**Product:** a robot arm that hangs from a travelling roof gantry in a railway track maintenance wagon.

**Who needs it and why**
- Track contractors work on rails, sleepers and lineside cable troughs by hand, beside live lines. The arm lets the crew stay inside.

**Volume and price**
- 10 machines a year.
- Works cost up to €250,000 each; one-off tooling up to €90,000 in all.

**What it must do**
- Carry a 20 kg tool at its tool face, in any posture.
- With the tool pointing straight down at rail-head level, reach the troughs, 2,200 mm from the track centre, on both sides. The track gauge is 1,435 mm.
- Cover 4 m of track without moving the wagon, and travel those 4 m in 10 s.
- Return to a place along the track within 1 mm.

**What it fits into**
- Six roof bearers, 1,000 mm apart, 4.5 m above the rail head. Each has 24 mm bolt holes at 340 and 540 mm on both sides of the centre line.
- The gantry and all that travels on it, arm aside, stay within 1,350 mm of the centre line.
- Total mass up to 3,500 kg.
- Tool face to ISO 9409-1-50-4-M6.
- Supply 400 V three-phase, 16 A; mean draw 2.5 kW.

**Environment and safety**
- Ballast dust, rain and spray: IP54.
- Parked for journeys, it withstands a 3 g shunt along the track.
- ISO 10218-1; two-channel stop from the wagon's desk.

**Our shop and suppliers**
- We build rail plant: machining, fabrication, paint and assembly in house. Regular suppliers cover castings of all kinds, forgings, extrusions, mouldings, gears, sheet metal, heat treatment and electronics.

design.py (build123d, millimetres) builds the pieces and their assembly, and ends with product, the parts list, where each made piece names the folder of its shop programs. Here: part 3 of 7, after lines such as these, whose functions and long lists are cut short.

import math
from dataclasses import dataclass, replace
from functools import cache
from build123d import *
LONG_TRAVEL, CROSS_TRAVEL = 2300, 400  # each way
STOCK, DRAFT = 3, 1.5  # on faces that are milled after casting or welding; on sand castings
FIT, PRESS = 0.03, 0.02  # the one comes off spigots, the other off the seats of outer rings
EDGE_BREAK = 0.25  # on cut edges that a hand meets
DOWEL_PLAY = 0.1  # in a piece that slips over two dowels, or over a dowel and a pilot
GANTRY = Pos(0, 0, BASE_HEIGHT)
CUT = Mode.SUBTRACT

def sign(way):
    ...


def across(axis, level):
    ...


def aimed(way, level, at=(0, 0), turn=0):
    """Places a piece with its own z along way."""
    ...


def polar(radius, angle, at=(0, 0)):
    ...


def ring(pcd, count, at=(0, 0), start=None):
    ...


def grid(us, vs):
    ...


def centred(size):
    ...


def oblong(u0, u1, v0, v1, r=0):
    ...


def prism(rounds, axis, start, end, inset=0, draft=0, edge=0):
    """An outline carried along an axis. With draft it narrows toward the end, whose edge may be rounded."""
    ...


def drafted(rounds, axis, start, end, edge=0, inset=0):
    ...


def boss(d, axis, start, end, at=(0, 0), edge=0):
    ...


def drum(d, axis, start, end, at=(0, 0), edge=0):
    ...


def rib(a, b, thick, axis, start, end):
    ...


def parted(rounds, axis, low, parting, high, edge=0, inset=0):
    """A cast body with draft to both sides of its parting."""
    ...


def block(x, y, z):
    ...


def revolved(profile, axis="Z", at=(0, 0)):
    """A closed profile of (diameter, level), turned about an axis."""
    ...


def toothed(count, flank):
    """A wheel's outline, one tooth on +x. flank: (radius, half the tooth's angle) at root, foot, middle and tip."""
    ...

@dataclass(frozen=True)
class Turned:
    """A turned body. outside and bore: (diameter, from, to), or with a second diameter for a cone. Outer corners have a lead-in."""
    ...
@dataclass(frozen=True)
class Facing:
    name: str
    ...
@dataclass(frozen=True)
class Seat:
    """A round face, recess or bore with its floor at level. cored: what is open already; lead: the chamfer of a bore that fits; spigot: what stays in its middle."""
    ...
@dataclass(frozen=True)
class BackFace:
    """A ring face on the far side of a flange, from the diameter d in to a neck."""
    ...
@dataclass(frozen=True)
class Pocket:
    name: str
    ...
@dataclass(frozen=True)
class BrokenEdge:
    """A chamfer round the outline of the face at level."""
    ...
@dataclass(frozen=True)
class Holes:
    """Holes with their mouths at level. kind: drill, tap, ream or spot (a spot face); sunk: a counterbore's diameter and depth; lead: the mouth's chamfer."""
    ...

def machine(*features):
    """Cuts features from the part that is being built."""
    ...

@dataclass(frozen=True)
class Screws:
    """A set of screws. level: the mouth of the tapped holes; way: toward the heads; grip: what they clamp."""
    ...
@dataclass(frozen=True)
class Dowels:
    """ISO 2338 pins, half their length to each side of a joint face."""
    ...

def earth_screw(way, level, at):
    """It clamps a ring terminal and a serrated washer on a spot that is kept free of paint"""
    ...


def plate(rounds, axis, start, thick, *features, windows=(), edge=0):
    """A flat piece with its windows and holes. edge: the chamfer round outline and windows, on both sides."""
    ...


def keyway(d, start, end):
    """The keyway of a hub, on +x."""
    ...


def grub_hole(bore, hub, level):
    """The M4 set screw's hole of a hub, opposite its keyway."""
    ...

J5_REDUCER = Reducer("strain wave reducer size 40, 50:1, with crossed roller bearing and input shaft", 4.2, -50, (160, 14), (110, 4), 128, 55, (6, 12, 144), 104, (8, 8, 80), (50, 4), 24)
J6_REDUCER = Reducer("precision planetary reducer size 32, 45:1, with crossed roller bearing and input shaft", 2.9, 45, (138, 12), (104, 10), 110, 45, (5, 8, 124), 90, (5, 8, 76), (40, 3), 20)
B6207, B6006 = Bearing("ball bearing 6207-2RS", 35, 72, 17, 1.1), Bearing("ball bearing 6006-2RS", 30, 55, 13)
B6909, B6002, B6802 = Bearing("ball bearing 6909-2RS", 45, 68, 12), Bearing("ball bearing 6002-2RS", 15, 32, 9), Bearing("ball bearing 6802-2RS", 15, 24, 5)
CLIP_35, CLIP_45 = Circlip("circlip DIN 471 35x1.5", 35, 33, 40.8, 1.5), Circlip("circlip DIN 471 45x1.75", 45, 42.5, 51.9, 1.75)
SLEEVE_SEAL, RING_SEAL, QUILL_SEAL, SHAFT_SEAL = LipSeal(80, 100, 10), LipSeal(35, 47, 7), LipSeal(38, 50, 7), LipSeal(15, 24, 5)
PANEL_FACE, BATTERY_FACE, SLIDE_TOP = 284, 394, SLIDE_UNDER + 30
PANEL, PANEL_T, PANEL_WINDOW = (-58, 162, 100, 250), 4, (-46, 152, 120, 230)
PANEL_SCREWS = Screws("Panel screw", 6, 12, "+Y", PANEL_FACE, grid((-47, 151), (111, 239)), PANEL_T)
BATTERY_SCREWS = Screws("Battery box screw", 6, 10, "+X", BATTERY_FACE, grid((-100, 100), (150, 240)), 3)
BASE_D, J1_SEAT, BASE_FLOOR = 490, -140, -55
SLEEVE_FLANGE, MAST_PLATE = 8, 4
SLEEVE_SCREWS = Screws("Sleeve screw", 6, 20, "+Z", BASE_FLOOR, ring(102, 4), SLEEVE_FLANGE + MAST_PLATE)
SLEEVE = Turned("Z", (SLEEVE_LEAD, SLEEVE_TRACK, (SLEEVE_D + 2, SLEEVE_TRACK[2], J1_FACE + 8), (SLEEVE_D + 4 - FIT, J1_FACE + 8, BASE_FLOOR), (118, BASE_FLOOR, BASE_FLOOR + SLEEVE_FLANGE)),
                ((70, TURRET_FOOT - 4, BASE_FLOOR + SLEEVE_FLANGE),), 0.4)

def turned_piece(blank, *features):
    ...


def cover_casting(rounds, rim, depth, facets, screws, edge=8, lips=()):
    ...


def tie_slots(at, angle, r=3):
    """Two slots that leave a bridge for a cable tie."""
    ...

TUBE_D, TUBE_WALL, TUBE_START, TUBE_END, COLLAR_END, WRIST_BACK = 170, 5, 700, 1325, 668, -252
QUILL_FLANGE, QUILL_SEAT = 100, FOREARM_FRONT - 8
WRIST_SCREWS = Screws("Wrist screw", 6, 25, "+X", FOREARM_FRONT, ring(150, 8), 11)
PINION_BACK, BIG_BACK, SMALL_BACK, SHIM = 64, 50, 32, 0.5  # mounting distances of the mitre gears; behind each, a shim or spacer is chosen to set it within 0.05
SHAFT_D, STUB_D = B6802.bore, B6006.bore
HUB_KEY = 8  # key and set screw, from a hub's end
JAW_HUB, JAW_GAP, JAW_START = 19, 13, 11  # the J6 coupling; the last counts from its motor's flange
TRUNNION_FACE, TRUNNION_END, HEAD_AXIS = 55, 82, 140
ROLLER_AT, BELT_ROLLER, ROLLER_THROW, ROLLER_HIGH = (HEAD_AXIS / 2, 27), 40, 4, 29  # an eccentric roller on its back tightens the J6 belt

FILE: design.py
@dataclass(frozen=True)
class Mitre:
    """A Zerol mitre gear: apex at the origin, hub toward +z. shift: its teeth are set half a pitch from the keyway."""
    module: float
    teeth: int
    front: float
    back: int
    hub: int
    bore: int
    shift: bool

    @property
    def grub(self):
        return grub_hole(self.bore, self.hub, self.back - HUB_KEY)

    def body(self):
        r, cone = self.module * self.teeth / 2, math.pi / 4
        base, step = math.asin(math.sin(cone) * math.cos(math.radians(20))), self.module / (r * math.sqrt(2))
        roll = lambda a: math.acos(min(1, math.cos(a) / math.cos(base))) / math.sin(base) - math.acos(min(1, math.tan(base) / math.tan(a)))
        half = lambda a: (math.pi * self.module / 2 - 0.1) / (2 * r) + roll(cone) - roll(a)
        flank = lambda z: [(z * math.tan(a), half(a)) for a in (cone - 1.25 * step, cone - step, cone, cone + step)]
        heel, root = r + self.module, r - self.module
        toe = self.front * r / heel
        with BuildPart() as mitre:
            loft([Pos(0, 0, z) * Rot(0, 0, self.shift * 180 / self.teeth) * toothed(self.teeth, flank(z)) for z in (0.6 * r, 1.2 * r)], ruled=True)
            add(revolved([(0, toe * heel / r), (2 * toe * root / r, toe * heel / r), (2.3 * toe, 0.85 * toe), (2.3 * r, 0.85 * r), (2 * root, heel), (0, heel)]), mode=Mode.INTERSECT)
            add([drum(self.hub, "Z", r, self.back - 1), drum(self.bore + 3, "Z", r, self.back)])
            add([drum(self.bore, "Z", 0, self.back), keyway(self.bore, 0, self.back)], mode=CUT)
            machine(self.grub)
        return mitre.part


@dataclass(frozen=True)
class Pulley:
    """An HTD 5M pulley for a 15 mm belt, hub on z = 0; its teeth are left off"""
    teeth: int
    bore: int

    @property
    def d(self):
        return round(self.teeth * 5 / math.pi - 1.14, 1)

    @property
    def grub(self):
        return grub_hole(self.bore, self.bore + 12, HUB_KEY)

    def body(self):
        steps = ((self.bore + 3, 0, 1), (self.bore + 12, 1, 11), (self.d + 7, 11, 12.5), (self.d, 12.5, 29.5), (self.d + 7, 29.5, 31))
        with BuildPart() as pulley:
            add(Turned("Z", steps, ((self.bore, 0, 31),), 0).body())
            add(keyway(self.bore, 0, 31), mode=CUT)
            machine(self.grub)
        return pulley.part

    def belt(self):
        loop = ((0, 0, self.d / 2), (HEAD_AXIS, 0, self.d / 2), (*ROLLER_AT, -BELT_ROLLER / 2 - 1.8))
        with BuildPart() as belt:
            add(prism(loop, "Z", 13.5, 28.5, -1.8))
            add(prism(loop, "Z", 13.5, 28.5), mode=CUT)
        return belt.part


J5_MITRE_IN, J5_MITRE_OUT = Mitre(2, 30, 23.5, PINION_BACK, 44, STUB_D, False), Mitre(2, 30, 23.5, BIG_BACK, 36, SHAFT_D, True)
J6_MITRE_IN, J6_MITRE_OUT = Mitre(1.5, 24, 14.5, SMALL_BACK, 26, SHAFT_D, False), Mitre(1.5, 24, 14.5, SMALL_BACK, 26, SHAFT_D, True)
WRIST_PULLEY = Pulley(30, SHAFT_D)


def jaws(start, end, turn):
    return [prism(((0, 0), polar(20, angle - 27), polar(20, angle + 27)), "Z", start, end) for angle in (turn, turn + 180)]


def coupling_grub(bore):
    return grub_hole(bore, 30, JAW_HUB - 9)


def make_coupling_hub(bore, turn):
    """Half a jaw coupling, its outer end on z = 0."""
    with BuildPart() as hub:
        add(Turned("Z", ((30, 0, JAW_HUB + JAW_GAP - 1.5),), ((bore, 0, JAW_HUB + JAW_GAP - 1.5),)).body())
        add([drum(32, "Z", JAW_HUB, JAW_HUB + JAW_GAP) - jaws(JAW_HUB, JAW_HUB + JAW_GAP, turn), keyway(bore, 0, JAW_HUB + JAW_GAP)], mode=CUT)
        machine(coupling_grub(bore))
    return hub.part


def make_coupling_spider():
    start, end = JAW_HUB + 0.5, JAW_HUB + JAW_GAP
    with BuildPart() as spider:
        add(Turned("Z", ((29.5, start, end),), ((8, start, end),), 0).body())
        add([jaw - drum(13.5, "Z", start, end) for turn in (0, 90) for jaw in jaws(start, end, turn)], mode=CUT)
    return spider.part


# ---------------------------------------------------------------- wrist
BARREL_D, J5_SEAT, J6_SEAT, CHEEK_IN = 168, 55, 208, -68
J5_FACE, J6_FACE = J5_SEAT + J5_REDUCER.length, J6_SEAT + J6_REDUCER.length
NECK = ((WRIST_BACK + 8, 66, 66), (-222, 61, 58), (-196, 56, 47), (-170, 53, 42), (-120, 52, 42), (-50, 52, 42))  # x, half width, half height
TRUNNION_START, TRUNNION_TIP, CHEEK_CLIP = SMALL_BACK + SHIM, TRUNNION_END + 4, B6909.width - CHEEK_IN
CROSS_SEATS = ((B6002.outside - PRESS / 2, TRUNNION_START, TRUNNION_START + B6002.width), (B6002.outside - PRESS / 2, TRUNNION_END - B6002.width, TRUNNION_TIP))
CROSS_SEAL_SEAT = (SHAFT_SEAL.outside, CROSS_SEATS[0][2] + 2, CROSS_SEATS[0][2] + 2 + SHAFT_SEAL.width)  # this seal keeps the mitres' grease off the belt
TRUNNION = Turned("Z", ((44 - FIT, TRUNNION_START, TRUNNION_FACE), (76, TRUNNION_FACE, TRUNNION_FACE + 6), (50, TRUNNION_FACE + 6, -CHEEK_IN), (B6909.bore, -CHEEK_IN, TRUNNION_TIP)),
                  (CROSS_SEATS[0], (27, CROSS_SEATS[0][2], CROSS_SEAL_SEAT[1]), CROSS_SEAL_SEAT, (20, CROSS_SEAL_SEAT[2], TRUNNION_FACE), (27, TRUNNION_FACE, CROSS_SEATS[1][1]), CROSS_SEATS[1]))
TRUNNION_GROOVE = CLIP_45.groove(CHEEK_CLIP, "Z")
TRUNNION_SCREWS = Screws("Trunnion screw", 5, 16, "+Z", TRUNNION_FACE, ring(63, 4), 6)
J5_CASE_SCREWS = J5_REDUCER.case_screws("J5 case screw", 25, "+Y", J5_SEAT)
J5_OUTPUT_SCREWS = J5_REDUCER.output_screws("J5 output screw", 25, "+Y", J5_FACE, 11)
J5_PLUGS = tuple(Screws("J5 grease plug", 10, 10, way, sign(way) * (BARREL_D / 2 + 1), ((0, 0),), -1, "ISO4026") for way in ("+Z", "-Z"))
J5_PORTS = tuple(plug.tapped(13) for plug in J5_PLUGS)


def trunnion_holes(at):
    return replace(TRUNNION_SCREWS, way="-Y", level=-TRUNNION_FACE, spots=ring(63, 4, at)).tapped()


WRIST_BODY_CUTS = (
    Seat("Reducer face", "+Y", J5_SEAT, BARREL_D + 4, cored=95), Seat("Reducer bore", "+Y", J5_SEAT - 6, J5_REDUCER.spigot[0], 6, cored=95, lead=0.5),
    J5_CASE_SCREWS.tapped(), Seat("Trunnion face", "-Y", -TRUNNION_FACE, BARREL_D + 4), Seat("Trunnion bore", "-Y", -36, 44, TRUNNION_FACE - 36, lead=0.5), trunnion_holes((0, 0)),
    Seat("Flange face", "-X", WRIST_BACK, TUBE_D + 6, 6, cored=70), Seat("Quill pilot", "-X", WRIST_BACK + 5, QUILL_FLANGE, 5, cored=70, lead=0.5),
    BackFace("Screw seat", "-X", WRIST_BACK + WRIST_SCREWS.grip, TUBE_D + 6, 138), replace(WRIST_SCREWS.passing(), way="-X", level=WRIST_BACK))


@cache
def wrist_body_shell():
    with BuildPart() as shell:
        for x, wide, high in NECK:
            with BuildSketch(across("X", x)):
                Ellipse(wide + 0.01, high)
        loft()
        add([boss(BARREL_D + 2, "Y", 0, J5_SEAT + STOCK), boss(BARREL_D + 2, "Y", 0, -TRUNNION_FACE - STOCK, edge=30)])
        add([rib(polar(55, angle), polar(BARREL_D / 2 - 7, angle), 14, "Y", -20, 3 - TRUNNION_FACE) for angle in range(-120, 121, 40)])
        add(drum(TUBE_D - 2, "X", WRIST_BACK - 6, WRIST_BACK + 16) & parted(oblong(WRIST_BACK - 5, WRIST_BACK + 15, -100, 100, 4), "Y", -90, 0, 90))
    return shell.part


@cache
def wrist_body_room():
    with BuildPart() as room:
        add(revolved([(0, WRIST_BACK - 6), (92, WRIST_BACK - 6), (92, -228), (70, -185), (70, -20), (0, -20)], "X"))
        add(revolved([(0, -38), (134, -38), (146, -28), (146, 20), (104, 36), (104, J5_SEAT + STOCK), (0, J5_SEAT + STOCK)], "Y"))
    return room.part


def make_wrist_body():
    with BuildPart() as body:
        add(wrist_body_shell())
        add(wrist_body_room(), mode=CUT)
        machine(*WRIST_BODY_CUTS, *J5_PORTS)
    return body.part


def make_trunnion():
    return turned_piece(TRUNNION, TRUNNION_GROOVE, TRUNNION_SCREWS.passing())


HEAD_AT = (HEAD_AXIS, 0)
HEAD_SIDE = ((HEAD_AXIS, 0, 46), (175, -66, 12), (201.5, -66, 12), (201.5, 66, 12), (175, 66, 12))
OVAL, OVAL_FACE, OVAL_DEPTH = ((-45, 0, 86), (128, 0, 78)), -84, 38
BELT_CHEEK_SCREWS = Screws("Belt cheek screw", 6, 20, "-Y", CHEEK_IN, ((183, -27), (183, 27), (160, -50), (160, 50)), 9)
DRIVE_CHEEK_SCREWS = Screws("Drive cheek screw", 8, 25, "+Y", J5_FACE, ((180, -56), (180, 56), (125, -20), (125, 20)), 11)
DRIVE_CHEEK_DOWELS = Dowels("Drive cheek dowel", 8, 20, "Y", J5_FACE, ((142, -37), (146, 40)))
BELT_CHEEK_DOWELS = Dowels("Belt cheek dowel", 6, 24, "Y", CHEEK_IN, grid((176,), (-43, 43)))
BELT_COVER_SCREWS = Screws("Belt cover screw", 5, 20, "-Y", OVAL_FACE, ((-116, 0), (-20, -70), (-20, 70), (105, -64), (105, 64)), 10)
J6_CASE_SCREWS = J6_REDUCER.case_screws("J6 case screw", 25, "+X", J6_SEAT, extra=4)
J6_PLUGS = tuple(Screws("J6 grease plug", 10, 10, way, sign(way) * 78, ((187, 0),), -1, "ISO4026") for way in ("+Z", "-Z"))
J6_PORTS = tuple(hole for plug in J6_PLUGS for hole in (Holes("Grease way", plug.way, plug.level, plug.spots, 6, 43, through=True), plug.tapped()))
WRIST_HEAD_CUTS = (
    Facing("Drive side", "+Y", J5_FACE, (90, 220, -82, 82)), DRIVE_CHEEK_SCREWS.tapped(), DRIVE_CHEEK_DOWELS.reamed("+Y"),
    Facing("Belt side", "-Y", CHEEK_IN, (90, 220, -82, 82)), Seat("Trunnion recess", "-Y", -TRUNNION_FACE, 78, -CHEEK_IN - TRUNNION_FACE, HEAD_AT),
    Seat("Trunnion bore", "-Y", -18, 44, TRUNNION_FACE - 18, HEAD_AT, lead=0.5), trunnion_holes(HEAD_AT), BELT_CHEEK_SCREWS.tapped(), BELT_CHEEK_DOWELS.reamed("-Y"),
    Facing("Reducer face", "+X", J6_SEAT, (-75, 117, -82, 82), 6), Seat("Reducer bore", "+X", J6_SEAT - 12, J6_REDUCER.spigot[0], 12, cored=60, lead=0.5), J6_CASE_SCREWS.tapped())


@cache
def wrist_head_shell():
    with BuildPart() as shell:
        add(parted(HEAD_SIDE, "Y", CHEEK_IN - STOCK, 0, J5_FACE + STOCK))
        add(drafted(((152, 0, 18), (172, -24, 18), (172, 24, 18)), "Y", J5_FACE + STOCK, 46, 6), mode=CUT)
        add([drafted(oblong(180, 196, side * 80 - 10, side * 80 + 10, 6), "Y", J5_FACE + STOCK, 16, 2) for side in (-1, 1)], mode=CUT)  # a flute in each flank
    return shell.part


@cache
def wrist_head_room():
    return revolved([(0, 108), (36, 108), (66, 130), (72, 185), (80, 216), (0, 216)], "X")


def make_wrist_head():
    with BuildPart() as head:
        add(wrist_head_shell())
        add(wrist_head_room(), mode=CUT)
        machine(*WRIST_HEAD_CUTS, *J6_PORTS)
    return head.part


# The cheek's bearing is clipped to the trunnion and floats in a through bore. The cheek finds its place on it, is screwed tight, and is then reamed and dowelled with the head
BELT_CHEEK_CUTS = (
    Seat("Bearing bore", "+Y", OVAL_FACE - 0.5, B6909.outside + PRESS, CHEEK_IN - OVAL_FACE + 0.5, cored=64, lead=0.5), BELT_CHEEK_SCREWS.passing(7),
    replace(BELT_CHEEK_DOWELS.reamed("+Y"), depth=CHEEK_IN - OVAL_FACE, through=True))
BELT_ROLLER_SCREW = Screws("Belt roller screw", 6, 35, "-Y", OVAL_FACE, (polar(ROLLER_THROW, 0, ROLLER_AT),), ROLLER_HIGH - 7)
BELT_CHEEK_THREADS = tuple(screws.tapped(CHEEK_IN - OVAL_FACE) for screws in (BELT_COVER_SCREWS, BELT_ROLLER_SCREW))


def roller_race(gap):
    return (24 + gap, 9 * bool(gap), 15 - gap / 2), (28 + gap, 15 - gap / 2, 23 + gap / 2), (24 + gap, 23 + gap / 2, ROLLER_HIGH)


def make_belt_roller_core():
    return turned_piece(Turned("Z", roller_race(0), lead=0), replace(BELT_ROLLER_SCREW, way="+Z", level=0, spots=((ROLLER_THROW, 0),)).passing(7))


def make_belt_roller():
    return turned_piece(Turned("Z", ((BELT_ROLLER, 9, ROLLER_HIGH),), roller_race(0.06), 0))


def make_belt_cheek():
    return plate(OVAL, "Y", OVAL_FACE, CHEEK_IN - OVAL_FACE, *BELT_CHEEK_CUTS, *BELT_CHEEK_THREADS, windows=(((*HEAD_AT, B6909.bore / 2 + 1),),), edge=EDGE_BREAK)


DRIVE_CHEEK, DRIVE_CHEEK_OUT = ((0, 0, 108), (190, -62, 16), (190, 62, 16)), J5_FACE + 22
WRIST_LID_SCREWS = Screws("Wrist lid screw", 5, 12, "+Y", DRIVE_CHEEK_OUT, ring(126, 4), 2, "ISO7380")
DRIVE_CHEEK_CUTS = (
    Seat("Lid face", "+Y", DRIVE_CHEEK_OUT, 152), J5_OUTPUT_SCREWS.passing(11), DRIVE_CHEEK_SCREWS.passing(9.5), WRIST_LID_SCREWS.tapped(),
    Seat("Reducer face", "-Y", J5_FACE, 116), Seat("Reducer pilot", "-Y", J5_FACE + 5, J5_REDUCER.pilot[0], 5, lead=0.5),
    Pocket("Head face", "-Y", J5_FACE, (88, 220, -95, 95), 11, STOCK + 0.5), DRIVE_CHEEK_DOWELS.reamed("-Y", DOWEL_PLAY))


@cache
def drive_cheek_casting():
    parting = J5_FACE + 3
    with BuildPart() as casting:
        add([drafted(DRIVE_CHEEK, "Y", parting, DRIVE_CHEEK_OUT - 2, 6), boss(146, "Y", parting, DRIVE_CHEEK_OUT + STOCK)])
        add([boss(108, "Y", parting, J5_FACE - STOCK), drafted(((HEAD_AXIS, 0, 44), (175, -64, 10), (194, -64, 10), (194, 64, 10), (175, 64, 10)), "Y", parting, J5_FACE - STOCK)])
        add(revolved([(194, parting), (215, parting), (213, 88), (198, 88)], "Y") & drafted(oblong(-150, 40, -150, 150, 5), "Y", parting + 1, 80))  # splash rim
    return casting.part


def make_drive_cheek():
    with BuildPart() as cheek:
        add(drive_cheek_casting())
        machine(*DRIVE_CHEEK_CUTS)
    return cheek.part


def make_wrist_lid():
    return plate(((0, 0, 71),), "Y", DRIVE_CHEEK_OUT, 2, WRIST_LID_SCREWS.passing())


BELT_COVER_CUTS = (Facing("Rim", "+Y", OVAL_FACE, (-135, 210, -90, 90)), BELT_COVER_SCREWS.passing(OVAL_DEPTH - 10))


@cache
def belt_cover_casting():
    return cover_casting(OVAL, OVAL_FACE, OVAL_DEPTH, (), BELT_COVER_SCREWS, 10)


def make_belt_cover():
    with BuildPart() as cover:
        add(belt_cover_casting())
        machine(*BELT_COVER_CUTS)
    return cover.part


FLANGE_FACE, NOSE_BACK, NOSE_PLATE, NOSE_SHOULDER, NOSE_TIP = 270, 312, 14, 570, 630
GUARD_LEDGE = J6_SEAT + J6_REDUCER.flange[1]
J6_GUARD = Turned("X", ((168, J6_SEAT + 1, 258),), ((J6_REDUCER.flange[0] + 0.4, J6_SEAT + 1, GUARD_LEDGE), (112, GUARD_LEDGE, GUARD_LEDGE + 4), (158, GUARD_LEDGE + 4, 258)), 1)
# Tool flange and nose tip: ISO 9409-1-50-4-M6, with 63 h8, 31.5 H7 and 6 H7
ISO_CIRCLE, ISO_PILOT, ISO_OUTSIDE = 50, 31.5, 63
TOOL_FLANGE = Turned("X", ((90, J6_FACE, J6_FACE + 7), (ISO_OUTSIDE, J6_FACE + 7, FLANGE_FACE)), ((J6_REDUCER.pilot[0], J6_FACE, J6_FACE + 4), (ISO_PILOT, J6_FACE + 4, FLANGE_FACE)))
J6_OUTPUT_SCREWS = J6_REDUCER.output_screws("J6 output screw", 16, "+X", J6_FACE, 7)
COUPLING_SCREWS = Screws("Tool coupling screw", 6, 20, "+X", FLANGE_FACE, ring(ISO_CIRCLE, 4), 12)
FLANGE_DOWEL = Dowels("Flange dowel", 6, 12, "X", FLANGE_FACE, ((0, ISO_CIRCLE / 2),))
TOOL_FLANGE_CUTS = (J6_OUTPUT_SCREWS.passing(), COUPLING_SCREWS.tapped(), FLANGE_DOWEL.reamed("+X"))
NOSE_SCREWS = Screws("Nose screw", 8, 25, "+X", NOSE_BACK, ring(150, 4, start=0), NOSE_PLATE - 2)
PARKING_PIN, PARKING_PIN_AT, NOSE_SPIGOT = (40, 15), (92, 100), 8  # the pin is low enough to pass the forearm at J5's ends
NOSE_CUTS = (
    Facing("Back face", "-X", NOSE_BACK, (-90, 135, -90, 140)), Seat("Pilot", "-X", NOSE_BACK + 5, 110, 5, cored=96, lead=0.5),
    Holes("Parking pin", "-X", NOSE_BACK, (PARKING_PIN_AT,), 10, NOSE_PLATE, "tap", True), replace(NOSE_SCREWS.passing(), way="-X", level=NOSE_BACK, depth=NOSE_PLATE),
    Seat("Tip face", "+X", NOSE_TIP, 72), Seat("Tip spigot", "+X", NOSE_TIP - NOSE_SPIGOT, 110, NOSE_SPIGOT, spigot=ISO_OUTSIDE),
    Seat("Tip pilot", "+X", NOSE_TIP - 8, ISO_PILOT, 8, lead=0.5), Holes("Screw seat", "+X", NOSE_BACK + NOSE_PLATE + 0.5, NOSE_SCREWS.spots, 20, 2.5, "spot"),
    replace(COUPLING_SCREWS, level=NOSE_TIP).tapped(), replace(FLANGE_DOWEL, level=NOSE_TIP).reamed("+X"))
NOSE_EDGES = (BrokenEdge("Back face", "-X", NOSE_BACK), BrokenEdge("Tip face", "+X", NOSE_TIP), BrokenEdge("Tip shoulder", "+X", NOSE_TIP - NOSE_SPIGOT))


def make_j6_guard():
    return turned_piece(J6_GUARD, J6_CASE_SCREWS.passing())


def make_tool_flange():
    return turned_piece(TOOL_FLANGE, *TOOL_FLANGE_CUTS)


COUPLING_SEAM, COUPLING_SPIGOT, LOCK_AT = 287, 90, (298.5, 30)  # a cross bolt locks the tool's half on the spigot of the robot's
LOCK_BORE = Holes("Lock bolt", "-Y", -85, (LOCK_AT,), 10 + FIT, 170, through=True)


def make_tool_coupling():
    with BuildPart() as coupling:
        add(Turned("X", ((168, 261, 282), (150, 282, COUPLING_SEAM), (COUPLING_SPIGOT - FIT, COUPLING_SEAM, NOSE_BACK - 2)), lead=1).body())
        add([drum(100, "X", 261, 267), drum(ISO_OUTSIDE + FIT, "X", 261, FLANGE_FACE)], mode=CUT)
        machine(COUPLING_SCREWS.passing(28), FLANGE_DOWEL.reamed("-X", DOWEL_PLAY), LOCK_BORE)
    return coupling.part


def make_tool_plate():
    outside = ((168, COUPLING_SEAM, NOSE_BACK), (110 - FIT, NOSE_BACK, NOSE_BACK + 4))
    return turned_piece(Turned("X", outside, ((COUPLING_SPIGOT, COUPLING_SEAM, NOSE_BACK + 4),), 1), NOSE_SCREWS.tapped(), LOCK_BORE)


def make_lock_bolt():
    """Half a turn with a key frees it; its cam and detent are left off"""
    with BuildPart() as bolt:
        add(drum(10, "Y", -76, 76, LOCK_AT))
        add(prism(ring(7, 6, LOCK_AT), "Y", -76, -70), mode=CUT)
    return bolt.part


@cache
def output_nose_casting():
    back, root = NOSE_BACK - STOCK, NOSE_BACK + NOSE_PLATE
    with BuildPart() as casting:
        add([drafted(oblong(-88, 88, -88, 88, 14), "X", back, root, 2), drafted(((60, 62, 24), (*PARKING_PIN_AT, 22)), "X", back, root, 2)])
        add([boss(128, "X", root - 1, NOSE_SHOULDER, edge=8), boss(92, "X", NOSE_SHOULDER - 1, 616, edge=8), boss(ISO_OUTSIDE + 2 * STOCK, "X", 615, NOSE_TIP + STOCK)])
        for angle in range(45, 360, 90):
            add(drafted(((*polar(50, angle), 13), (*polar(68, angle), 13)), "X", root - 1, NOSE_SHOULDER - 12, 5))
        add([boss(104, "X", back, root + 1), boss(114, "X", root, NOSE_SHOULDER - 8, edge=4), boss(76, "X", NOSE_SHOULDER - 12, 606, edge=6)], mode=CUT)
    return casting.part


def make_output_nose():
    with BuildPart() as nose:
        add(output_nose_casting())
        machine(*NOSE_CUTS)
        chamfer([edge for broken in NOSE_EDGES for edge in broken.rim(nose.part).edges()], EDGE_BREAK)
    return nose.part


def make_stud_knob(d, height, m, stud):
    """A bought buffer, post or pin that stands on z = 0 with its threaded stud below."""
    with BuildPart() as knob:
        add([drum(d, "Z", 0, height, edge=d / 8), drum(m, "Z", 0, -stud)])
    return knob.part


SOCKET_HEIGHT, STANDOFF = 26, 10
SOCKETS, SOCKET_SPANS = ((12, 146), (112, 146)), (103, 70)  # power and signal: housings 16B and 6B to EN 175301-801, by the centres of their screws
SOCKET_PLACES, PLUG_HEIGHT = tuple(aimed("+Y", PANEL_FACE + PANEL_T, at) for at in SOCKETS), 60
LOCKING_SCREWS = Screws("Plug locking screw", 5, 20, "+Z", 0, grid((-52, 52), (0,)), 10)
SOCKET_SCREWS = Screws("Socket screw", 4, 8, "+Y", PANEL_FACE + PANEL_T, tuple(at for (x, z), span in zip(SOCKETS, SOCKET_SPANS) for at in grid((x - span / 2, x + span / 2), (z - 16, z + 16))), 4)
BOARD_SIZE, BOARD_AT, BOARD_HOLES = (120, 50, 1.6), (52, 200), grid((-55, 55), (-20, 20))
BOARD = GANTRY * aimed("-Y", PANEL_FACE + PANEL_T - STANDOFF, BOARD_AT)
BOARD_SCREWS = Screws("Board screw", 3, 6, "+Z", 0, BOARD_HOLES, BOARD_SIZE[2])
STANDOFF_HOLES = Holes("Standoff", "+Y", PANEL_FACE + PANEL_T, tuple((BOARD_AT[0] + x, BOARD_AT[1] + z) for x, z in BOARD_HOLES), 4.2, PANEL_T, through=True)


def make_connector_panel():
    return plate(oblong(*PANEL, 6), "Y", PANEL_FACE, PANEL_T, PANEL_SCREWS.passing(), SOCKET_SCREWS.tapped(PANEL_T), STANDOFF_HOLES,
                 windows=[oblong(x - span / 2 + 9, x + span / 2 - 9, z - 17, z + 17, 2) for (x, z), span in zip(SOCKETS, SOCKET_SPANS)])


def plug_housing(span, start, end, edge=0):
    return prism(oblong(5 - span / 2, span / 2 - 5, -21.5, 21.5, 4), "Z", start, end, edge=edge)


def plug_insert(span, start, end):
    return block((10 - span / 2, span / 2 - 10), (-16, 16), (start, end))


def locking_ears(high):
    return prism([(*spot, 5.4) for spot in LOCKING_SCREWS.spots], "Z", 0, high)


def make_panel_socket(span):
    with BuildPart() as socket:
        add([plug_housing(span + 22, 0, 4), plug_housing(span, 0, SOCKET_HEIGHT), plug_insert(span, -12, 0)])
        machine(Holes("Screw", "+Z", 4, grid((-span / 2, span / 2), (-16, 16)), 4.5, 4, through=True))
    return socket.part


SOCKET_THREADS = replace(LOCKING_SCREWS, level=SOCKET_HEIGHT).tapped()


def make_power_socket():
    with BuildPart() as socket:
        add([make_panel_socket(SOCKET_SPANS[0]), locking_ears(SOCKET_HEIGHT)])
        add(plug_insert(SOCKET_SPANS[0], SOCKET_HEIGHT - 6, SOCKET_HEIGHT), mode=CUT)
        machine(SOCKET_THREADS)
    return socket.part


def make_power_plug():
    """Its M40 gland grips the one hybrid cable that has all motor and brake cores."""
    with BuildPart() as plug:
        add([plug_housing(SOCKET_SPANS[0], 0, PLUG_HEIGHT - 12, 3), plug_insert(SOCKET_SPANS[0], -6, 0), prism(ring(53, 6, start=0), "Z", PLUG_HEIGHT - 20, PLUG_HEIGHT), locking_ears(LOCKING_SCREWS.grip)])
        machine(LOCKING_SCREWS.passing())
    return plug.part


def make_encoder_board():
    wide, high, thick = BOARD_SIZE
    return plate(oblong(-wide / 2, wide / 2, -high / 2, high / 2), "Z", 0, thick, replace(BOARD_SCREWS.passing(), d=3.2))


def make_battery_box():
    with BuildPart() as box:
        add([prism(oblong(-110, 110, 130, 286, 8), "X", BATTERY_FACE, BATTERY_FACE + 3), drafted(oblong(-88, 88, 130, 286, 10), "X", BATTERY_FACE + 3, 468, 4)])
        machine(BATTERY_SCREWS.passing())
    return box.part


def folded(path, thick, axis, start, width):
    """A strip with square bends of inner radius 1.5 x its thickness; path: the corners of its right-hand face."""
    corners = [Vector(*c) for c in path]
    runs = [(b - a).normalized() for a, b in zip(corners, corners[1:])]
    left = [Vector(-run.Y, run.X) for run in runs]
    right_face, left_face = [(corners[0], 0)], [(corners[0] + left[0] * thick, 0)]
    for k, corner in enumerate(corners[1:-1]):
        r = 2.5 * thick if runs[k].cross(runs[k + 1]).Z > 0 else -1.5 * thick
        centre = corner + (left[k] + left[k + 1]) * r
        right_face.append((centre, r))
        left_face.append((centre, thick - r))
    rounds = [*right_face, (corners[-1], 0), (corners[-1] + left[-1] * thick, 0), *left_face[::-1]]
    return prism([(c.X, c.Y, r) for c, r in rounds], axis, start, start + width)


# ---------------------------------------------------------------- cable mast
# It carries the sleeve on through the slide, so that the arm's cables hang loose for 0.88 m on J1's axis.
MAST_D, MAST_WALL, MAST_FOOT, MAST_TOP = 76, 3, BASE_FLOOR + SLEEVE_FLANGE, 640
MAST_EYES = Holes("Grommet", "+Z", MAST_TOP + MAST_PLATE, ((0, 140), (0, 0)), 48, MAST_PLATE, through=True)  # up, and down again
WAIST_TRUNK, ARM_TRUNK = 34, 21.2  # the harness, as its clips grip it
GROMMET = Turned("Z", ((MAST_EYES.d + 6, -5, 0), (MAST_EYES.d, 0, MAST_PLATE), (MAST_EYES.d + 6, MAST_PLATE, MAST_PLATE + 5)), ((WAIST_TRUNK, -5, MAST_PLATE + 5),))


def make_mast_foot():
    holes = replace(SLEEVE_SCREWS, level=MAST_FOOT, grip=MAST_PLATE).passing()
    return plate(((0, 0, SLEEVE.outside[-1][0] / 2),), "Z", MAST_FOOT, MAST_PLATE, holes, windows=(((0, 0, MAST_D / 2 - MAST_WALL),),))


def make_mast_tube():
    with BuildPart() as tube:
        with BuildSketch(across("Z", MAST_FOOT + MAST_PLATE)):
            Circle(MAST_D / 2)
            Circle(MAST_D / 2 - MAST_WALL, mode=CUT)
        extrude(amount=MAST_TOP - MAST_FOOT - MAST_PLATE)
    return tube.part


def make_mast_cap():
    rising, falling = MAST_EYES.spots
    return plate(((*falling, MAST_D / 2 + 4), (36, 39, -10), (*rising, 34), (-36, 39, -10)), "Z", MAST_TOP, MAST_PLATE, MAST_EYES)  # waisted for the driver


MAST_HOOD, MAST_HOOD_TOP = (-75, 75, -55, 195), 756
MAST_HOOD_SCREWS = Screws("Mast hood screw", 6, 16, "+Z", SLIDE_TOP, grid((-89, 89), (-20, 160)), MAST_PLATE)
MAST_WINDOW = oblong(-66, 66, -48, 186, 20)


def make_mast_hood_flange():
    return plate(oblong(-100, 100, -80, 220, 10), "Z", SLIDE_TOP, MAST_PLATE, MAST_HOOD_SCREWS.passing(), windows=(MAST_WINDOW,), edge=EDGE_BREAK)


def make_mast_hood():
    with BuildPart() as mast_hood:
        for inset, mode in ((0, Mode.ADD), (MAST_PLATE, CUT)):
            add(prism(oblong(*MAST_HOOD, 1.5 * MAST_PLATE), "Z", SLIDE_TOP + MAST_PLATE, MAST_HOOD_TOP, inset), mode=mode)
    return mast_hood.part


def make_mast_hood_lid():
    return plate(oblong(*MAST_HOOD, 1.5 * MAST_PLATE), "Z", MAST_HOOD_TOP, MAST_PLATE)


# ---------------------------------------------------------------- energy chains
CHAIN_RADIUS, CHAIN_TONGUE, TONGUE_T, CHAIN_TIE, CHAIN_MOUNT = 95, 64, 5.5, -46, 12  # the bend; an end bracket's length, thickness and cable tie; the plate that carries the upper one


@dataclass(frozen=True)
class Chain:
    """Both ends on x = 0, the lower lying on z = 0, the bend toward +x."""
    wide: int
    high: int
    pitch: int
    links: int

    @property
    def length(self):
        return self.pitch * self.links

    @property
    def leg(self):
        return (self.length - math.pi * CHAIN_RADIUS) / 2

    @property
    def top(self):
        return 2 * CHAIN_RADIUS + self.high + 6

    @property
    def lower_screws(self):
        return Screws("Chain screw", 5, 16, "+Z", 0, grid((-18,), (6 - self.wide / 2, self.wide / 2 - 6)), TONGUE_T, "ISO7380")

    @property
    def upper_screws(self):
        return Screws("Chain bracket screw", 5, 16, "+Z", self.top, self.lower_screws.spots, CHAIN_MOUNT)

    def station(self, run):
        """The place on the centre line that lies so far from the lower end."""
        bent = min(max(run - self.leg, 0), math.pi * CHAIN_RADIUS)
        return Pos(self.leg, 0, self.high / 2 + CHAIN_RADIUS) * Rot(0, -math.degrees(bent / CHAIN_RADIUS), 0) * Pos(run - self.leg - bent, 0, -CHAIN_RADIUS)

    def band(self, wide, inside):
        """From the outer face to so far inside the centre line."""
        middle = self.high / 2 + CHAIN_RADIUS
        outer, inner = (prism(((0, middle - r), (self.leg, middle, r), (0, middle + r)), "Y", -wide / 2, wide / 2) for r in (middle, CHAIN_RADIUS - inside))
        return outer - inner

    def end(self, gap, tongue, cheeks, holes):
        half = self.wide / 2 + 2.5
        with BuildPart() as bracket:
            add(plate(oblong(-CHAIN_TONGUE, 0, -half, half), "Z", tongue, TONGUE_T, holes, windows=tie_slots((CHAIN_TIE, 0), 0)))
            add(block((CHAIN_TIE - 12, CHAIN_TIE + 12), (-half, half), (0, 3)), mode=CUT)  # room for the tie under the lower one
            add([prism(oblong(-28, self.high / 2, *cheeks, 3), "Y", side * (self.wide / 2 + gap), side * half) for side in (-1, 1)])
        return bracket.part

    def body(self):
        seam = block((-0.6, 0.6), centred(self.wide + 2), centred(self.high + 2)) - block((-1, 1), centred(self.wide - 2), centred(self.high - 8))
        window = block(centred(self.pitch - 16), centred(self.wide - 10), centred(self.high + 6))
        with BuildPart() as chain:
            add(self.band(self.wide, self.high / 2) - self.band(self.wide - 10, self.high / 2 - 2.5))
            add([self.station(k * self.pitch) * (seam + window) for k in range(1, self.links)], mode=CUT)
            add(self.end(0, 0, (0, self.high), self.lower_screws.passing()))
        return chain.part

    def bracket(self):
        return self.end(0.5, self.top - TONGUE_T, (2 * CHAIN_RADIUS, self.top), self.upper_screws.tapped(TONGUE_T))


LONG_CHAIN, CROSS_CHAINS = Chain(54, 36, 50, 54), (Chain(36, 26, 40, 26), Chain(36, 26, 40, 19))


BEAM_X, BEAM_UNDER, BEAM_LENGTH, BEAM_SIZE, BEAM_FLANGE, BEAM_WEB = 440, 770, 6000, 300, 20, 12
GIRDER_Y, GIRDER_TOP, GIRDER_HIGH, GIRDER_WIDE, GIRDER_WALL, GIRDER_LENGTH, SIDE_X = 400, 708, 180, 100, 8, 1760, 640
WHEEL_D, WHEEL_IN, WHEEL_OUT = 110, 535, 585
TRACK, GIRDER_UNDER, GIRDER_FRONT = BEAM_UNDER + BEAM_FLANGE, GIRDER_TOP - GIRDER_HIGH, -GIRDER_Y - GIRDER_WIDE / 2
WHEEL_Z, WHEEL_X = TRACK + WHEEL_D / 2, (WHEEL_IN + WHEEL_OUT) / 2

# Outboard of each wheel a block reaches over the flange: it catches the carriage if a wheel fails, and it meets the end buffer
DROP_STOP = ((510, 665), (50, 85), (TRACK + 5, TRACK + 75))
BUFFER, BUFFER_X, BUFFER_Z = 80, 550, 45  # an overrun at full speed brings each 105 J of its 400
END_STOP_Y, END_STOP = GIRDER_Y + DROP_STOP[1][1] + LONG_TRAVEL + BUFFER, (BUFFER, 120, 90)
END_STOP_BOLTS = Screws("End stop bolt", 16, 110, "+Z", 0, ((0, 40), (0, 85)), END_STOP[2])
END_STOP_CUTS = (END_STOP_BOLTS.passing(), Holes("Buffer", "-Y", 0, ((0, BUFFER_Z),), 12, 22, "tap"))
STOP_SPOTS = tuple((BUFFER_X - BEAM_X, side * (END_STOP_Y + y)) for side in (-1, 1) for _, y in END_STOP_BOLTS.spots)
CONDUIT, CLAMP_AXIS, CLAMP_EAR = 24.4, 15, 20
CHAIN_X, CHAIN_TOP = -360, TRACK + LONG_CHAIN.top  # the supply's chain lies between two guide bars inside the left beam
LONG_CHAIN_PLACE = GANTRY * Pos(CHAIN_X, -GIRDER_Y, TRACK) * Rot(0, 0, 90)
LONG_CHAIN_SPOTS = tuple((CHAIN_X - v, u - GIRDER_Y) for u, v in LONG_CHAIN.lower_screws.spots)
CHAIN_GUIDES = tuple(GANTRY * Pos(CHAIN_X + side * (LONG_CHAIN.wide / 2 + 6), 0, TRACK) for side in (-1, 1))
# In the front half of the travel the chain's upper run sinks onto a galvanised tray on the left beam's web, and glides there. The moving bracket passes clear of floor and lip.
# The tray stops short of the bend, and leaves a hand room at the cable ties; a ramp leads the links on. It hangs on two pins while its screws go in
CHAIN_TRAY_T, CHAIN_TRAY_GAP, CHAIN_TRAY_SIDE, CHAIN_TRAY_LIP, CHAIN_TRAY_WALL, CHAIN_TRAY_CORNER = 2, 10, 9, 25, 55, 8  # gap and side: the room under and beside the chain
CHAIN_TRAY_X = (-(BEAM_X + CHAIN_X + LONG_CHAIN.wide / 2 + CHAIN_TRAY_SIDE + CHAIN_TRAY_T), -BEAM_WEB / 2)  # on its beam, like the sizes that follow
CHAIN_TRAY_Y = (GIRDER_Y + 200, GIRDER_Y + LONG_TRAVEL + 50)
CHAIN_TRAY_Z = BEAM_FLANGE + 2 * CHAIN_RADIUS - CHAIN_TRAY_GAP - CHAIN_TRAY_T
CHAIN_TRAY_PATH = ((CHAIN_TRAY_X[0], CHAIN_TRAY_Z + CHAIN_TRAY_LIP), *grid(CHAIN_TRAY_X, (CHAIN_TRAY_Z,)), (CHAIN_TRAY_X[1], CHAIN_TRAY_Z + CHAIN_TRAY_WALL))
RAMP_X, RAMP_CREST, RAMP_LENGTH, RAMP_ANGLE, RAMP_RADIUS = (CHAIN_TRAY_X[0] + 8, CHAIN_TRAY_X[1] - 8), CHAIN_TRAY_Y[0] - 15, 50, 20, 1.5 * CHAIN_TRAY_T
CHAIN_TRAY_PITCH, CHAIN_TRAY_EDGE, CHAIN_TRAY_ROW = 525, 25, 40  # its screws: apart, from the ends, and above its underside
CHAIN_TRAY_SPOTS = grid(range(CHAIN_TRAY_Y[0] + CHAIN_TRAY_EDGE, CHAIN_TRAY_Y[1], CHAIN_TRAY_PITCH), (CHAIN_TRAY_Z + CHAIN_TRAY_ROW,))
CHAIN_TRAY_SCREWS = Screws("Chain tray screw, thread lock", 8, 12, "-X", CHAIN_TRAY_X[1], CHAIN_TRAY_SPOTS, CHAIN_TRAY_T)
CHAIN_TRAY_PINS = Dowels("Chain tray pin", 6, 12, "X", CHAIN_TRAY_X[1], tuple((y + CHAIN_TRAY_PITCH / 2, z) for y, z in CHAIN_TRAY_SPOTS[::3]))
CHAIN_TRAY_EYES = tuple(tuple((y + step, z, CHAIN_TRAY_PINS.d / 2 + 0.15) for step in steps) for (y, z), steps in zip(CHAIN_TRAY_PINS.spots, ((0,), (-3, 3))))  # a hole and a slot
BEAM_WEB_HOLES = (CHAIN_TRAY_SCREWS.tapped(BEAM_WEB), replace(CHAIN_TRAY_PINS.reamed("-X"), depth=BEAM_WEB, through=True))
CLAMP_SCREWS = Screws("Clamp screw", 6, 40, "+Z", 0, ((0, CLAMP_EAR),), 2 * CLAMP_AXIS)
BEAM_EARTH = earth_screw("+Z", BEAM_FLANGE, (-100, 2900))
LOWER_FLANGE_HOLES = (Holes("End stop bolt", "+Z", BEAM_FLANGE, STOP_SPOTS, 16, BEAM_FLANGE, "tap", True), BEAM_EARTH.tapped(),
                      replace(LONG_CHAIN.lower_screws, level=BEAM_FLANGE, spots=tuple((-x - BEAM_X, -y) for x, y in LONG_CHAIN_SPOTS)).tapped())
UPPER_FLANGE_HOLES = tuple(Holes("Roof bolt", way, level, STOP_SPOTS + grid((-100, 100), range(-2500, 2501, 1000)), 24, BEAM_FLANGE, through=True, lead=0.5) for way, level in (("+Z", BEAM_FLANGE), ("-Z", 0)))
TURNS = (GANTRY, GANTRY * Rot(0, 0, 180))
BEAMS = tuple(turn * Pos(BEAM_X, 0, BEAM_UNDER) for turn in TURNS)
END_STOPS = tuple(turn * Pos(side * BUFFER_X, END_STOP_Y, TRACK) for turn in TURNS for side in (-1, 1))
TIES = tuple(turn * Pos(0, END_STOP_Y - 50, BEAM_UNDER + BEAM_SIZE) for turn in TURNS)
SENSOR_X, SENSOR_Y, SENSOR_HIGH = 22, (-830, -730), 88  # a laser on the carriage measures the long travel against a reflector on the rear tie, whatever the tyres do
REFLECTOR_SCREWS = Screws("Reflector screw", 6, 16, "-Z", 0, grid((SENSOR_X - 40, SENSOR_X + 40), (-20,)), 3)


def bar(x, y, z, *features, edge=0):
    with BuildPart() as piece:
        add(block(x, y, z))
        if edge:
            chamfer(piece.edges(), edge)
        machine(*features)
    return piece.part


def box_tube(length, wide, high, wall, *features):
    """Along x about the origin, its underside on z = 0."""
    with BuildPart() as tube:
        with BuildSketch(Plane.YZ), Locations((0, high / 2)):
            RectangleRounded(wide, high, 1.5 * wall)
            RectangleRounded(wide - 2 * wall, high - 2 * wall, 0.5 * wall, mode=CUT)
        extrude(amount=length / 2, both=True)
        machine(*features)
    return tube.part


def make_lower_flange():
    return bar(centred(BEAM_SIZE), centred(BEAM_LENGTH), (0, BEAM_FLANGE), *LOWER_FLANGE_HOLES, edge=EDGE_BREAK)


def make_upper_flange():
    return bar(centred(BEAM_SIZE), centred(BEAM_LENGTH), (0, BEAM_FLANGE), *UPPER_FLANGE_HOLES, edge=EDGE_BREAK)


def make_beam_web():
    return bar(centred(BEAM_WEB), centred(BEAM_LENGTH), (BEAM_FLANGE, BEAM_SIZE - BEAM_FLANGE), *BEAM_WEB_HOLES, edge=EDGE_BREAK)


def make_beam_tie():
    return bar(centred(2 * BEAM_X + BEAM_SIZE), centred(100), (0, BEAM_FLANGE), REFLECTOR_SCREWS.tapped(), edge=EDGE_BREAK)


def make_chain_guide():
    return bar(centred(6), (20 - GIRDER_Y, LONG_TRAVEL - GIRDER_Y + 200), (0, 40), edge=EDGE_BREAK)


def make_chain_tray():
    (start, end), thick = CHAIN_TRAY_Y, CHAIN_TRAY_T
    crest, radii = (RAMP_CREST, CHAIN_TRAY_Z - RAMP_RADIUS), (RAMP_RADIUS + thick, RAMP_RADIUS)
    tip = [polar(RAMP_LENGTH, 180 + RAMP_ANGLE, polar(radius, 90 + RAMP_ANGLE, crest)) for radius in radii]
    with BuildPart() as tray:
        add(folded(CHAIN_TRAY_PATH, thick, "Y", start, end - start))
        add(prism(((start, CHAIN_TRAY_Z), (start, CHAIN_TRAY_Z + thick), (*crest, radii[0]), *tip, (*crest, -radii[1])), "X", *RAMP_X))
        corners = tray.edges().filter_by(lambda edge: abs(edge.length - thick) < 0.01).sort_by(Axis.Z)
        fillet([*corners[:2], *corners[-4:]], CHAIN_TRAY_CORNER)  # of ramp, lip and wall
        add([prism(eye, "X", CHAIN_TRAY_X[1] - thick, CHAIN_TRAY_X[1]) for eye in CHAIN_TRAY_EYES], mode=CUT)
        machine(CHAIN_TRAY_SCREWS.passing())
    return tray.part


def make_reflector():
    """On its angle bracket"""
    wide = (SENSOR_X - 60, SENSOR_X + 60)
    with BuildPart() as reflector:
        add([block(wide, (-45, -5), (-3, 0)), block(wide, (-45, -42), (-152, 0)), block((wide[0] + 10, wide[1] - 10), (-50, -45), (-142, -42))])
        machine(REFLECTOR_SCREWS.passing())
    return reflector.part


def make_end_stop():
    return bar(centred(END_STOP[0]), (0, END_STOP[1]), (0, END_STOP[2]), *END_STOP_CUTS)


# ---------------------------------------------------------------- carriage
CORNERS = tuple(turn * Pos(0, side * GIRDER_Y, 0) for turn in TURNS for side in (-1, 1))
PAD_X, PAD = 768, oblong(-112, 112, -78, 78)
PADS = tuple(turn * Pos(side * PAD_X, GIRDER_FRONT, GIRDER_UNDER + GIRDER_HIGH / 2) for turn in TURNS for side in (-1, 1))
PAD_SCREWS = Screws("Pad screw", 10, 8, "-Y", -10, grid((-72, 0, 72), (-34, 34)), 0, "ISO7380")  # they shut the threads for a hoist's bracket
BOX, SOCKET_FRAME = ((0, 230), (GIRDER_FRONT - 100, GIRDER_FRONT), (GIRDER_TOP + 4, 876)), 8  # terminal box; its lid and isolator face the open bay behind the girder
BOX_SOCKETS = (*(aimed("-X", BOX[0][0] - SOCKET_FRAME, (-500, z)) for z in (742, 794, 846)), aimed("+Z", BOX[2][1] + SOCKET_FRAME, (110, -500)))
BOX_SCREWS = Screws("Terminal box screw", 8, 12, "-Y", GIRDER_FRONT, grid((BOX[0][0] + 30, BOX[0][1] - 30), (656, 684)), 5)
GIRDERS, GIRDER_EARTH = tuple(turn * Pos(0, -GIRDER_Y, GIRDER_UNDER) for turn in TURNS), earth_screw("+Z", GIRDER_HIGH, (320, 0))
ARM_X, ARM_T, SPRING_Z = 395, 30, 585  # the travel drive's rocker
SPRING_SPOTS = grid((ARM_X + ARM_T / 2, -ARM_X - ARM_T / 2), (SPRING_Z,))
GIRDER_HOLES = (replace(BOX_SCREWS, level=-GIRDER_WIDE / 2, spots=tuple((x, z - GIRDER_UNDER) for x, z in BOX_SCREWS.spots)).tapped(GIRDER_WALL), GIRDER_EARTH.tapped(GIRDER_WALL),
                Holes("Jack screw", "-Y", -GIRDER_WIDE / 2, tuple((x, z - GIRDER_UNDER) for x, z in SPRING_SPOTS), 20, GIRDER_WIDE, through=True))
WHEEL_PLATES, PIN_D, PIN_SHANK, PIN_PLAY, PIN_FILLET = (605, 700), B6207.bore, 45, 0.1, 0.8
WHEEL_PLATE, OUTER_WHEEL_PLATE = (oblong(-40, 40, GIRDER_TOP, top) for top in (885, 876))
BRACKET_SIDE = ((605, GIRDER_TOP), (775, GIRDER_TOP), (787, 756, -12), (852, 776, 8), (852, 856, 8), (605, 864))
WHEEL = Turned("Z", ((WHEEL_D, WHEEL_IN, WHEEL_OUT),), ((B6207.outside - PRESS, WHEEL_IN, WHEEL_IN + B6207.width), (64, WHEEL_IN + B6207.width, WHEEL_OUT - B6207.width),
                                                       (B6207.outside - PRESS, WHEEL_OUT - B6207.width, WHEEL_OUT)), 1)
WHEEL_SPACER = Turned("Z", ((45, *WHEEL.bore[1][1:]),), ((PIN_D + 0.2, *WHEEL.bore[1][1:]),))  # carries the wheel screw's pull past the balls
PIN_END = WHEEL_PLATES[1] + 20
# The shank runs unstepped through the inner plate, where 19 kN on the wheel bend it with 96 MPa, and has its shoulder on the outer one
WHEEL_PIN = Turned("Z", ((PIN_D, WHEEL_IN + 0.5, WHEEL_OUT), (PIN_SHANK - PIN_PLAY, WHEEL_OUT, WHEEL_PLATES[1]), (PIN_D - PIN_PLAY, WHEEL_PLATES[1], PIN_END - 0.5)), lead=1)
WHEEL_AXES = tuple(corner * aimed("+X", 0, (0, WHEEL_Z)) for corner in CORNERS)
WHEEL_SCREWS = Screws("Wheel screw", 12, 30, "-Z", WHEEL_IN + 0.5, ((0, 0),), 4.5)
PIN_SCREWS = Screws("Wheel pin screw", 12, 30, "+Z", PIN_END - 0.5, ((0, 0),), 4.5, "ISO4017")
PIN_BORE, OUTER_PIN_BORE = (Seat("Pin bore", "-X", 20.5, d, 20.5, (0, WHEEL_Z), lead=1) for d in (PIN_SHANK, PIN_D))
WHEEL_RELIEF = Pocket("Room for the wheel", "-Y", DROP_STOP[1][0] + 10, (DROP_STOP[0][0] - 12, WHEEL_PLATES[0] - 5, DROP_STOP[2][0] - 12, DROP_STOP[2][1] + 12), 11, 10)
DROP_STOPS = tuple(corner * flip for corner, flip in zip(CORNERS, (Pos(0, 0, sum(DROP_STOP[2])) * Rot(180, 0, 0), Pos(0, 0, 0)) * 2))
# Transport lock, drawn open: at mid travel a pin on each side girder slides into a keeper on its beam. A screw in the pin's slot stops it at both ends, and clamps it there.
# A shunt of 3 g loads each pin with 25 kN, and bends it with 190 MPa
LOCK_GUIDE, LOCK_POST = ((DROP_STOP[0][0], 675), centred(70), DROP_STOP[2]), ((605, 675), centred(70), (GIRDER_TOP, DROP_STOP[2][0]))
LOCK_KEEPER, LOCK_D, LOCK_Z, LOCK_STROKE, LOCK_SLOT = ((465, 505), centred(90), (TRACK, TRACK + 80)), 30, sum(DROP_STOP[2]) / 2, 40, 4
LOCK_TIP, LOCK_KNOB, LOCK_SCREW_X = LOCK_GUIDE[0][0] + 2, LOCK_GUIDE[0][1] + LOCK_STROKE + 15, 620
LOCK_PIN = Turned("X", ((LOCK_D - 6, LOCK_TIP, LOCK_TIP + 8, LOCK_D - 0.2), (LOCK_D - 0.2, LOCK_TIP + 8, LOCK_KNOB), (45, LOCK_KNOB, LOCK_KNOB + 15)), lead=1.5)
LOCK_PIN_SLOT = Pocket("Slot", "+Z", LOCK_D / 2 - LOCK_SLOT, (LOCK_SCREW_X - 5, LOCK_SCREW_X + 5 + LOCK_STROKE, -5.25, 5.25), 5.25, LOCK_SLOT)
LOCK_SCREWS = Screws("Lock screw", 10, 30, "+Z", LOCK_GUIDE[2][1], ((LOCK_SCREW_X, 0),), LOCK_Z + LOCK_PIN_SLOT.level + 30 - LOCK_GUIDE[2][1], "ISO4017")
LOCK_GUIDE_HOLES = (Holes("Lock pin", "+X", LOCK_GUIDE[0][1], ((0, LOCK_Z),), LOCK_D, LOCK_GUIDE[0][1] - LOCK_GUIDE[0][0], through=True), LOCK_SCREWS.tapped(22))
KEEPER_HOLE = Holes("Lock pin", "+X", LOCK_KEEPER[0][1], ((0, LOCK_Z),), LOCK_D + 1, LOCK_KEEPER[0][1] - LOCK_KEEPER[0][0], through=True)
LOCK_AXES = tuple(turn * Pos(0, 0, LOCK_Z) for turn in TURNS)
ROLLER_D, ROLLER_WIDE, ROLLER_COLLAR, ROLLER_WALL, ROLLER_Y = 52, 24, 24, 20, 260  # KRE52
ROLLER_BLOCK = ((594, 664), (-70, 70), (GIRDER_TOP, GIRDER_TOP + 55))
ROLLER_SEATS = (("+Z", ROLLER_BLOCK[2][1], (BEAM_X + (BEAM_SIZE + ROLLER_D) / 2, 35)), ("-X", ROLLER_BLOCK[0][0], (-35, BEAM_UNDER - ROLLER_D / 2)))  # guide roller, counter-roller
ROLLER_BLOCK_CUTS = (
    *(Seat("Roller bore", way, face - sign(way) * (ROLLER_WALL + 1), ROLLER_COLLAR, ROLLER_WALL + 1, at, lead=0.5) for way, face, at in ROLLER_SEATS[::-1]),
    Pocket("Room for the nut", "+Z", GIRDER_TOP + 14, (ROLLER_BLOCK[0][0] + ROLLER_WALL, 680, -84, -5), 11, ROLLER_BLOCK[2][1] - GIRDER_TOP - 14),
    Pocket("Room for the nut", "-Z", ROLLER_BLOCK[2][1] - ROLLER_WALL, (582, 676, 9, 84), 11, ROLLER_BLOCK[2][1] - ROLLER_WALL - GIRDER_TOP))
ROLLER_BLOCKS = tuple(turn * Pos(0, side * ROLLER_Y, 0) for turn in TURNS for side in (-1, 1))
INNER_BLOCK, INNER_ROLLER = (centred(60), (285, 395), ROLLER_BLOCK[2]), (0, 315)
INNER_BLOCK_CUTS = (Seat("Roller bore", "+Z", ROLLER_BLOCK[2][1] - ROLLER_WALL - 1, ROLLER_COLLAR, ROLLER_WALL + 1, INNER_ROLLER, lead=0.5),
                    Pocket("Room for the nut", "-Z", ROLLER_BLOCK[2][1] - ROLLER_WALL, (-44, 44, 271, 345), 11, ROLLER_BLOCK[2][1] - ROLLER_WALL - GIRDER_TOP))
INNER_BLOCKS = tuple(GANTRY * Pos(BEAM_X - (BEAM_SIZE + ROLLER_D) / 2, 0, 0) * Rot(0, 0, turn) for turn in (180, 0))
# Four guide rollers take both edges of the right beam, so that the gauge of the two beams is free to vary; four counter-rollers run under the flanges.
ROLLERS = (*(place * aimed(*ROLLER_SEATS[0]) for place in ROLLER_BLOCKS[:2]), *(place * aimed("+Z", INNER_BLOCK[2][1], INNER_ROLLER) for place in INNER_BLOCKS),
           *(place * aimed(*ROLLER_SEATS[1]) for place in ROLLER_BLOCKS))


def make_cross_girder():
    return box_tube(GIRDER_LENGTH, GIRDER_WIDE, GIRDER_HIGH, GIRDER_WALL, *GIRDER_HOLES)


def make_side_girder():
    return box_tube(2 * GIRDER_Y - GIRDER_WIDE, GIRDER_WIDE, GIRDER_HIGH, GIRDER_WALL, GIRDER_VENT)


GIRDER_VENT = Holes("Vent", "-Z", 0, ((0, 0),), 8, GIRDER_WALL, through=True)


def make_girder_cap():
    return plate(oblong(-GIRDER_WIDE / 2 - 22, GIRDER_WIDE / 2 + 22, GIRDER_UNDER - 2, GIRDER_TOP + 2, 5), "X", GIRDER_LENGTH / 2, 10)


def make_end_pad():
    return plate(PAD, "Y", -10, 10, PAD_SCREWS.tapped(10))


def make_pad_rim():
    return plate(PAD, "Y", -20, 10, windows=(oblong(-100, 100, -66, 66, 8),))


def make_wheel_plate():
    return plate(WHEEL_PLATE, "X", 0, 20, PIN_BORE)


def make_outer_wheel_plate():
    return plate(OUTER_WHEEL_PLATE, "X", 0, 20, OUTER_PIN_BORE)


def make_drop_stop():
    return bar(*DROP_STOP, WHEEL_RELIEF)


def make_lock_post():
    return bar(*LOCK_POST)


def make_lock_guide():
    return bar(*LOCK_GUIDE, *LOCK_GUIDE_HOLES)


def make_lock_keeper():
    return bar(*LOCK_KEEPER, KEEPER_HOLE)


def make_lock_pin():
    return turned_piece(LOCK_PIN, LOCK_PIN_SLOT)


def make_bracket_side():
    return plate(BRACKET_SIDE, "Y", 0, 10, windows=(oblong(738, 800, 784, 846, 8),))


def make_roller_block():
    return bar(*ROLLER_BLOCK, *ROLLER_BLOCK_CUTS)


def make_inner_roller_block():
    return bar(*INNER_BLOCK, *INNER_BLOCK_CUTS)


def make_bracket_pin():
    return drum(28, "Z", GIRDER_TOP, 862, (782, 0))


def make_running_wheel():
    return turned_piece(WHEEL)


def make_wheel_spacer():
    return turned_piece(WHEEL_SPACER)


def make_wheel_pin():
    with BuildPart() as pin:
        add(WHEEL_PIN.body())
        fillet([edge for edge in pin.edges().filter_by(GeomType.CIRCLE) if round(edge.arc_center.Z, 3) in WHEEL_PIN.outside[1][1:] and edge.radius < PIN_D / 2 + 1], PIN_FILLET)
        machine(WHEEL_SCREWS.tapped(), PIN_SCREWS.tapped())
    return pin.part


def make_roller_stud():
    """Its collar is 1 mm eccentric, to set the roller to the beam; it is drawn on the axis"""
    with BuildPart() as stud:
        add(Turned("Z", ((20, -40, -18), (ROLLER_COLLAR - FIT, -18, 0), (36, 0, 4), (28, 4, ROLLER_WIDE - 1), (36, ROLLER_WIDE - 1, ROLLER_WIDE + 2)), lead=0).body())
        add(prism(ring(9.3, 6), "Z", ROLLER_WIDE - 4, ROLLER_WIDE + 2), mode=CUT)
    return stud.part
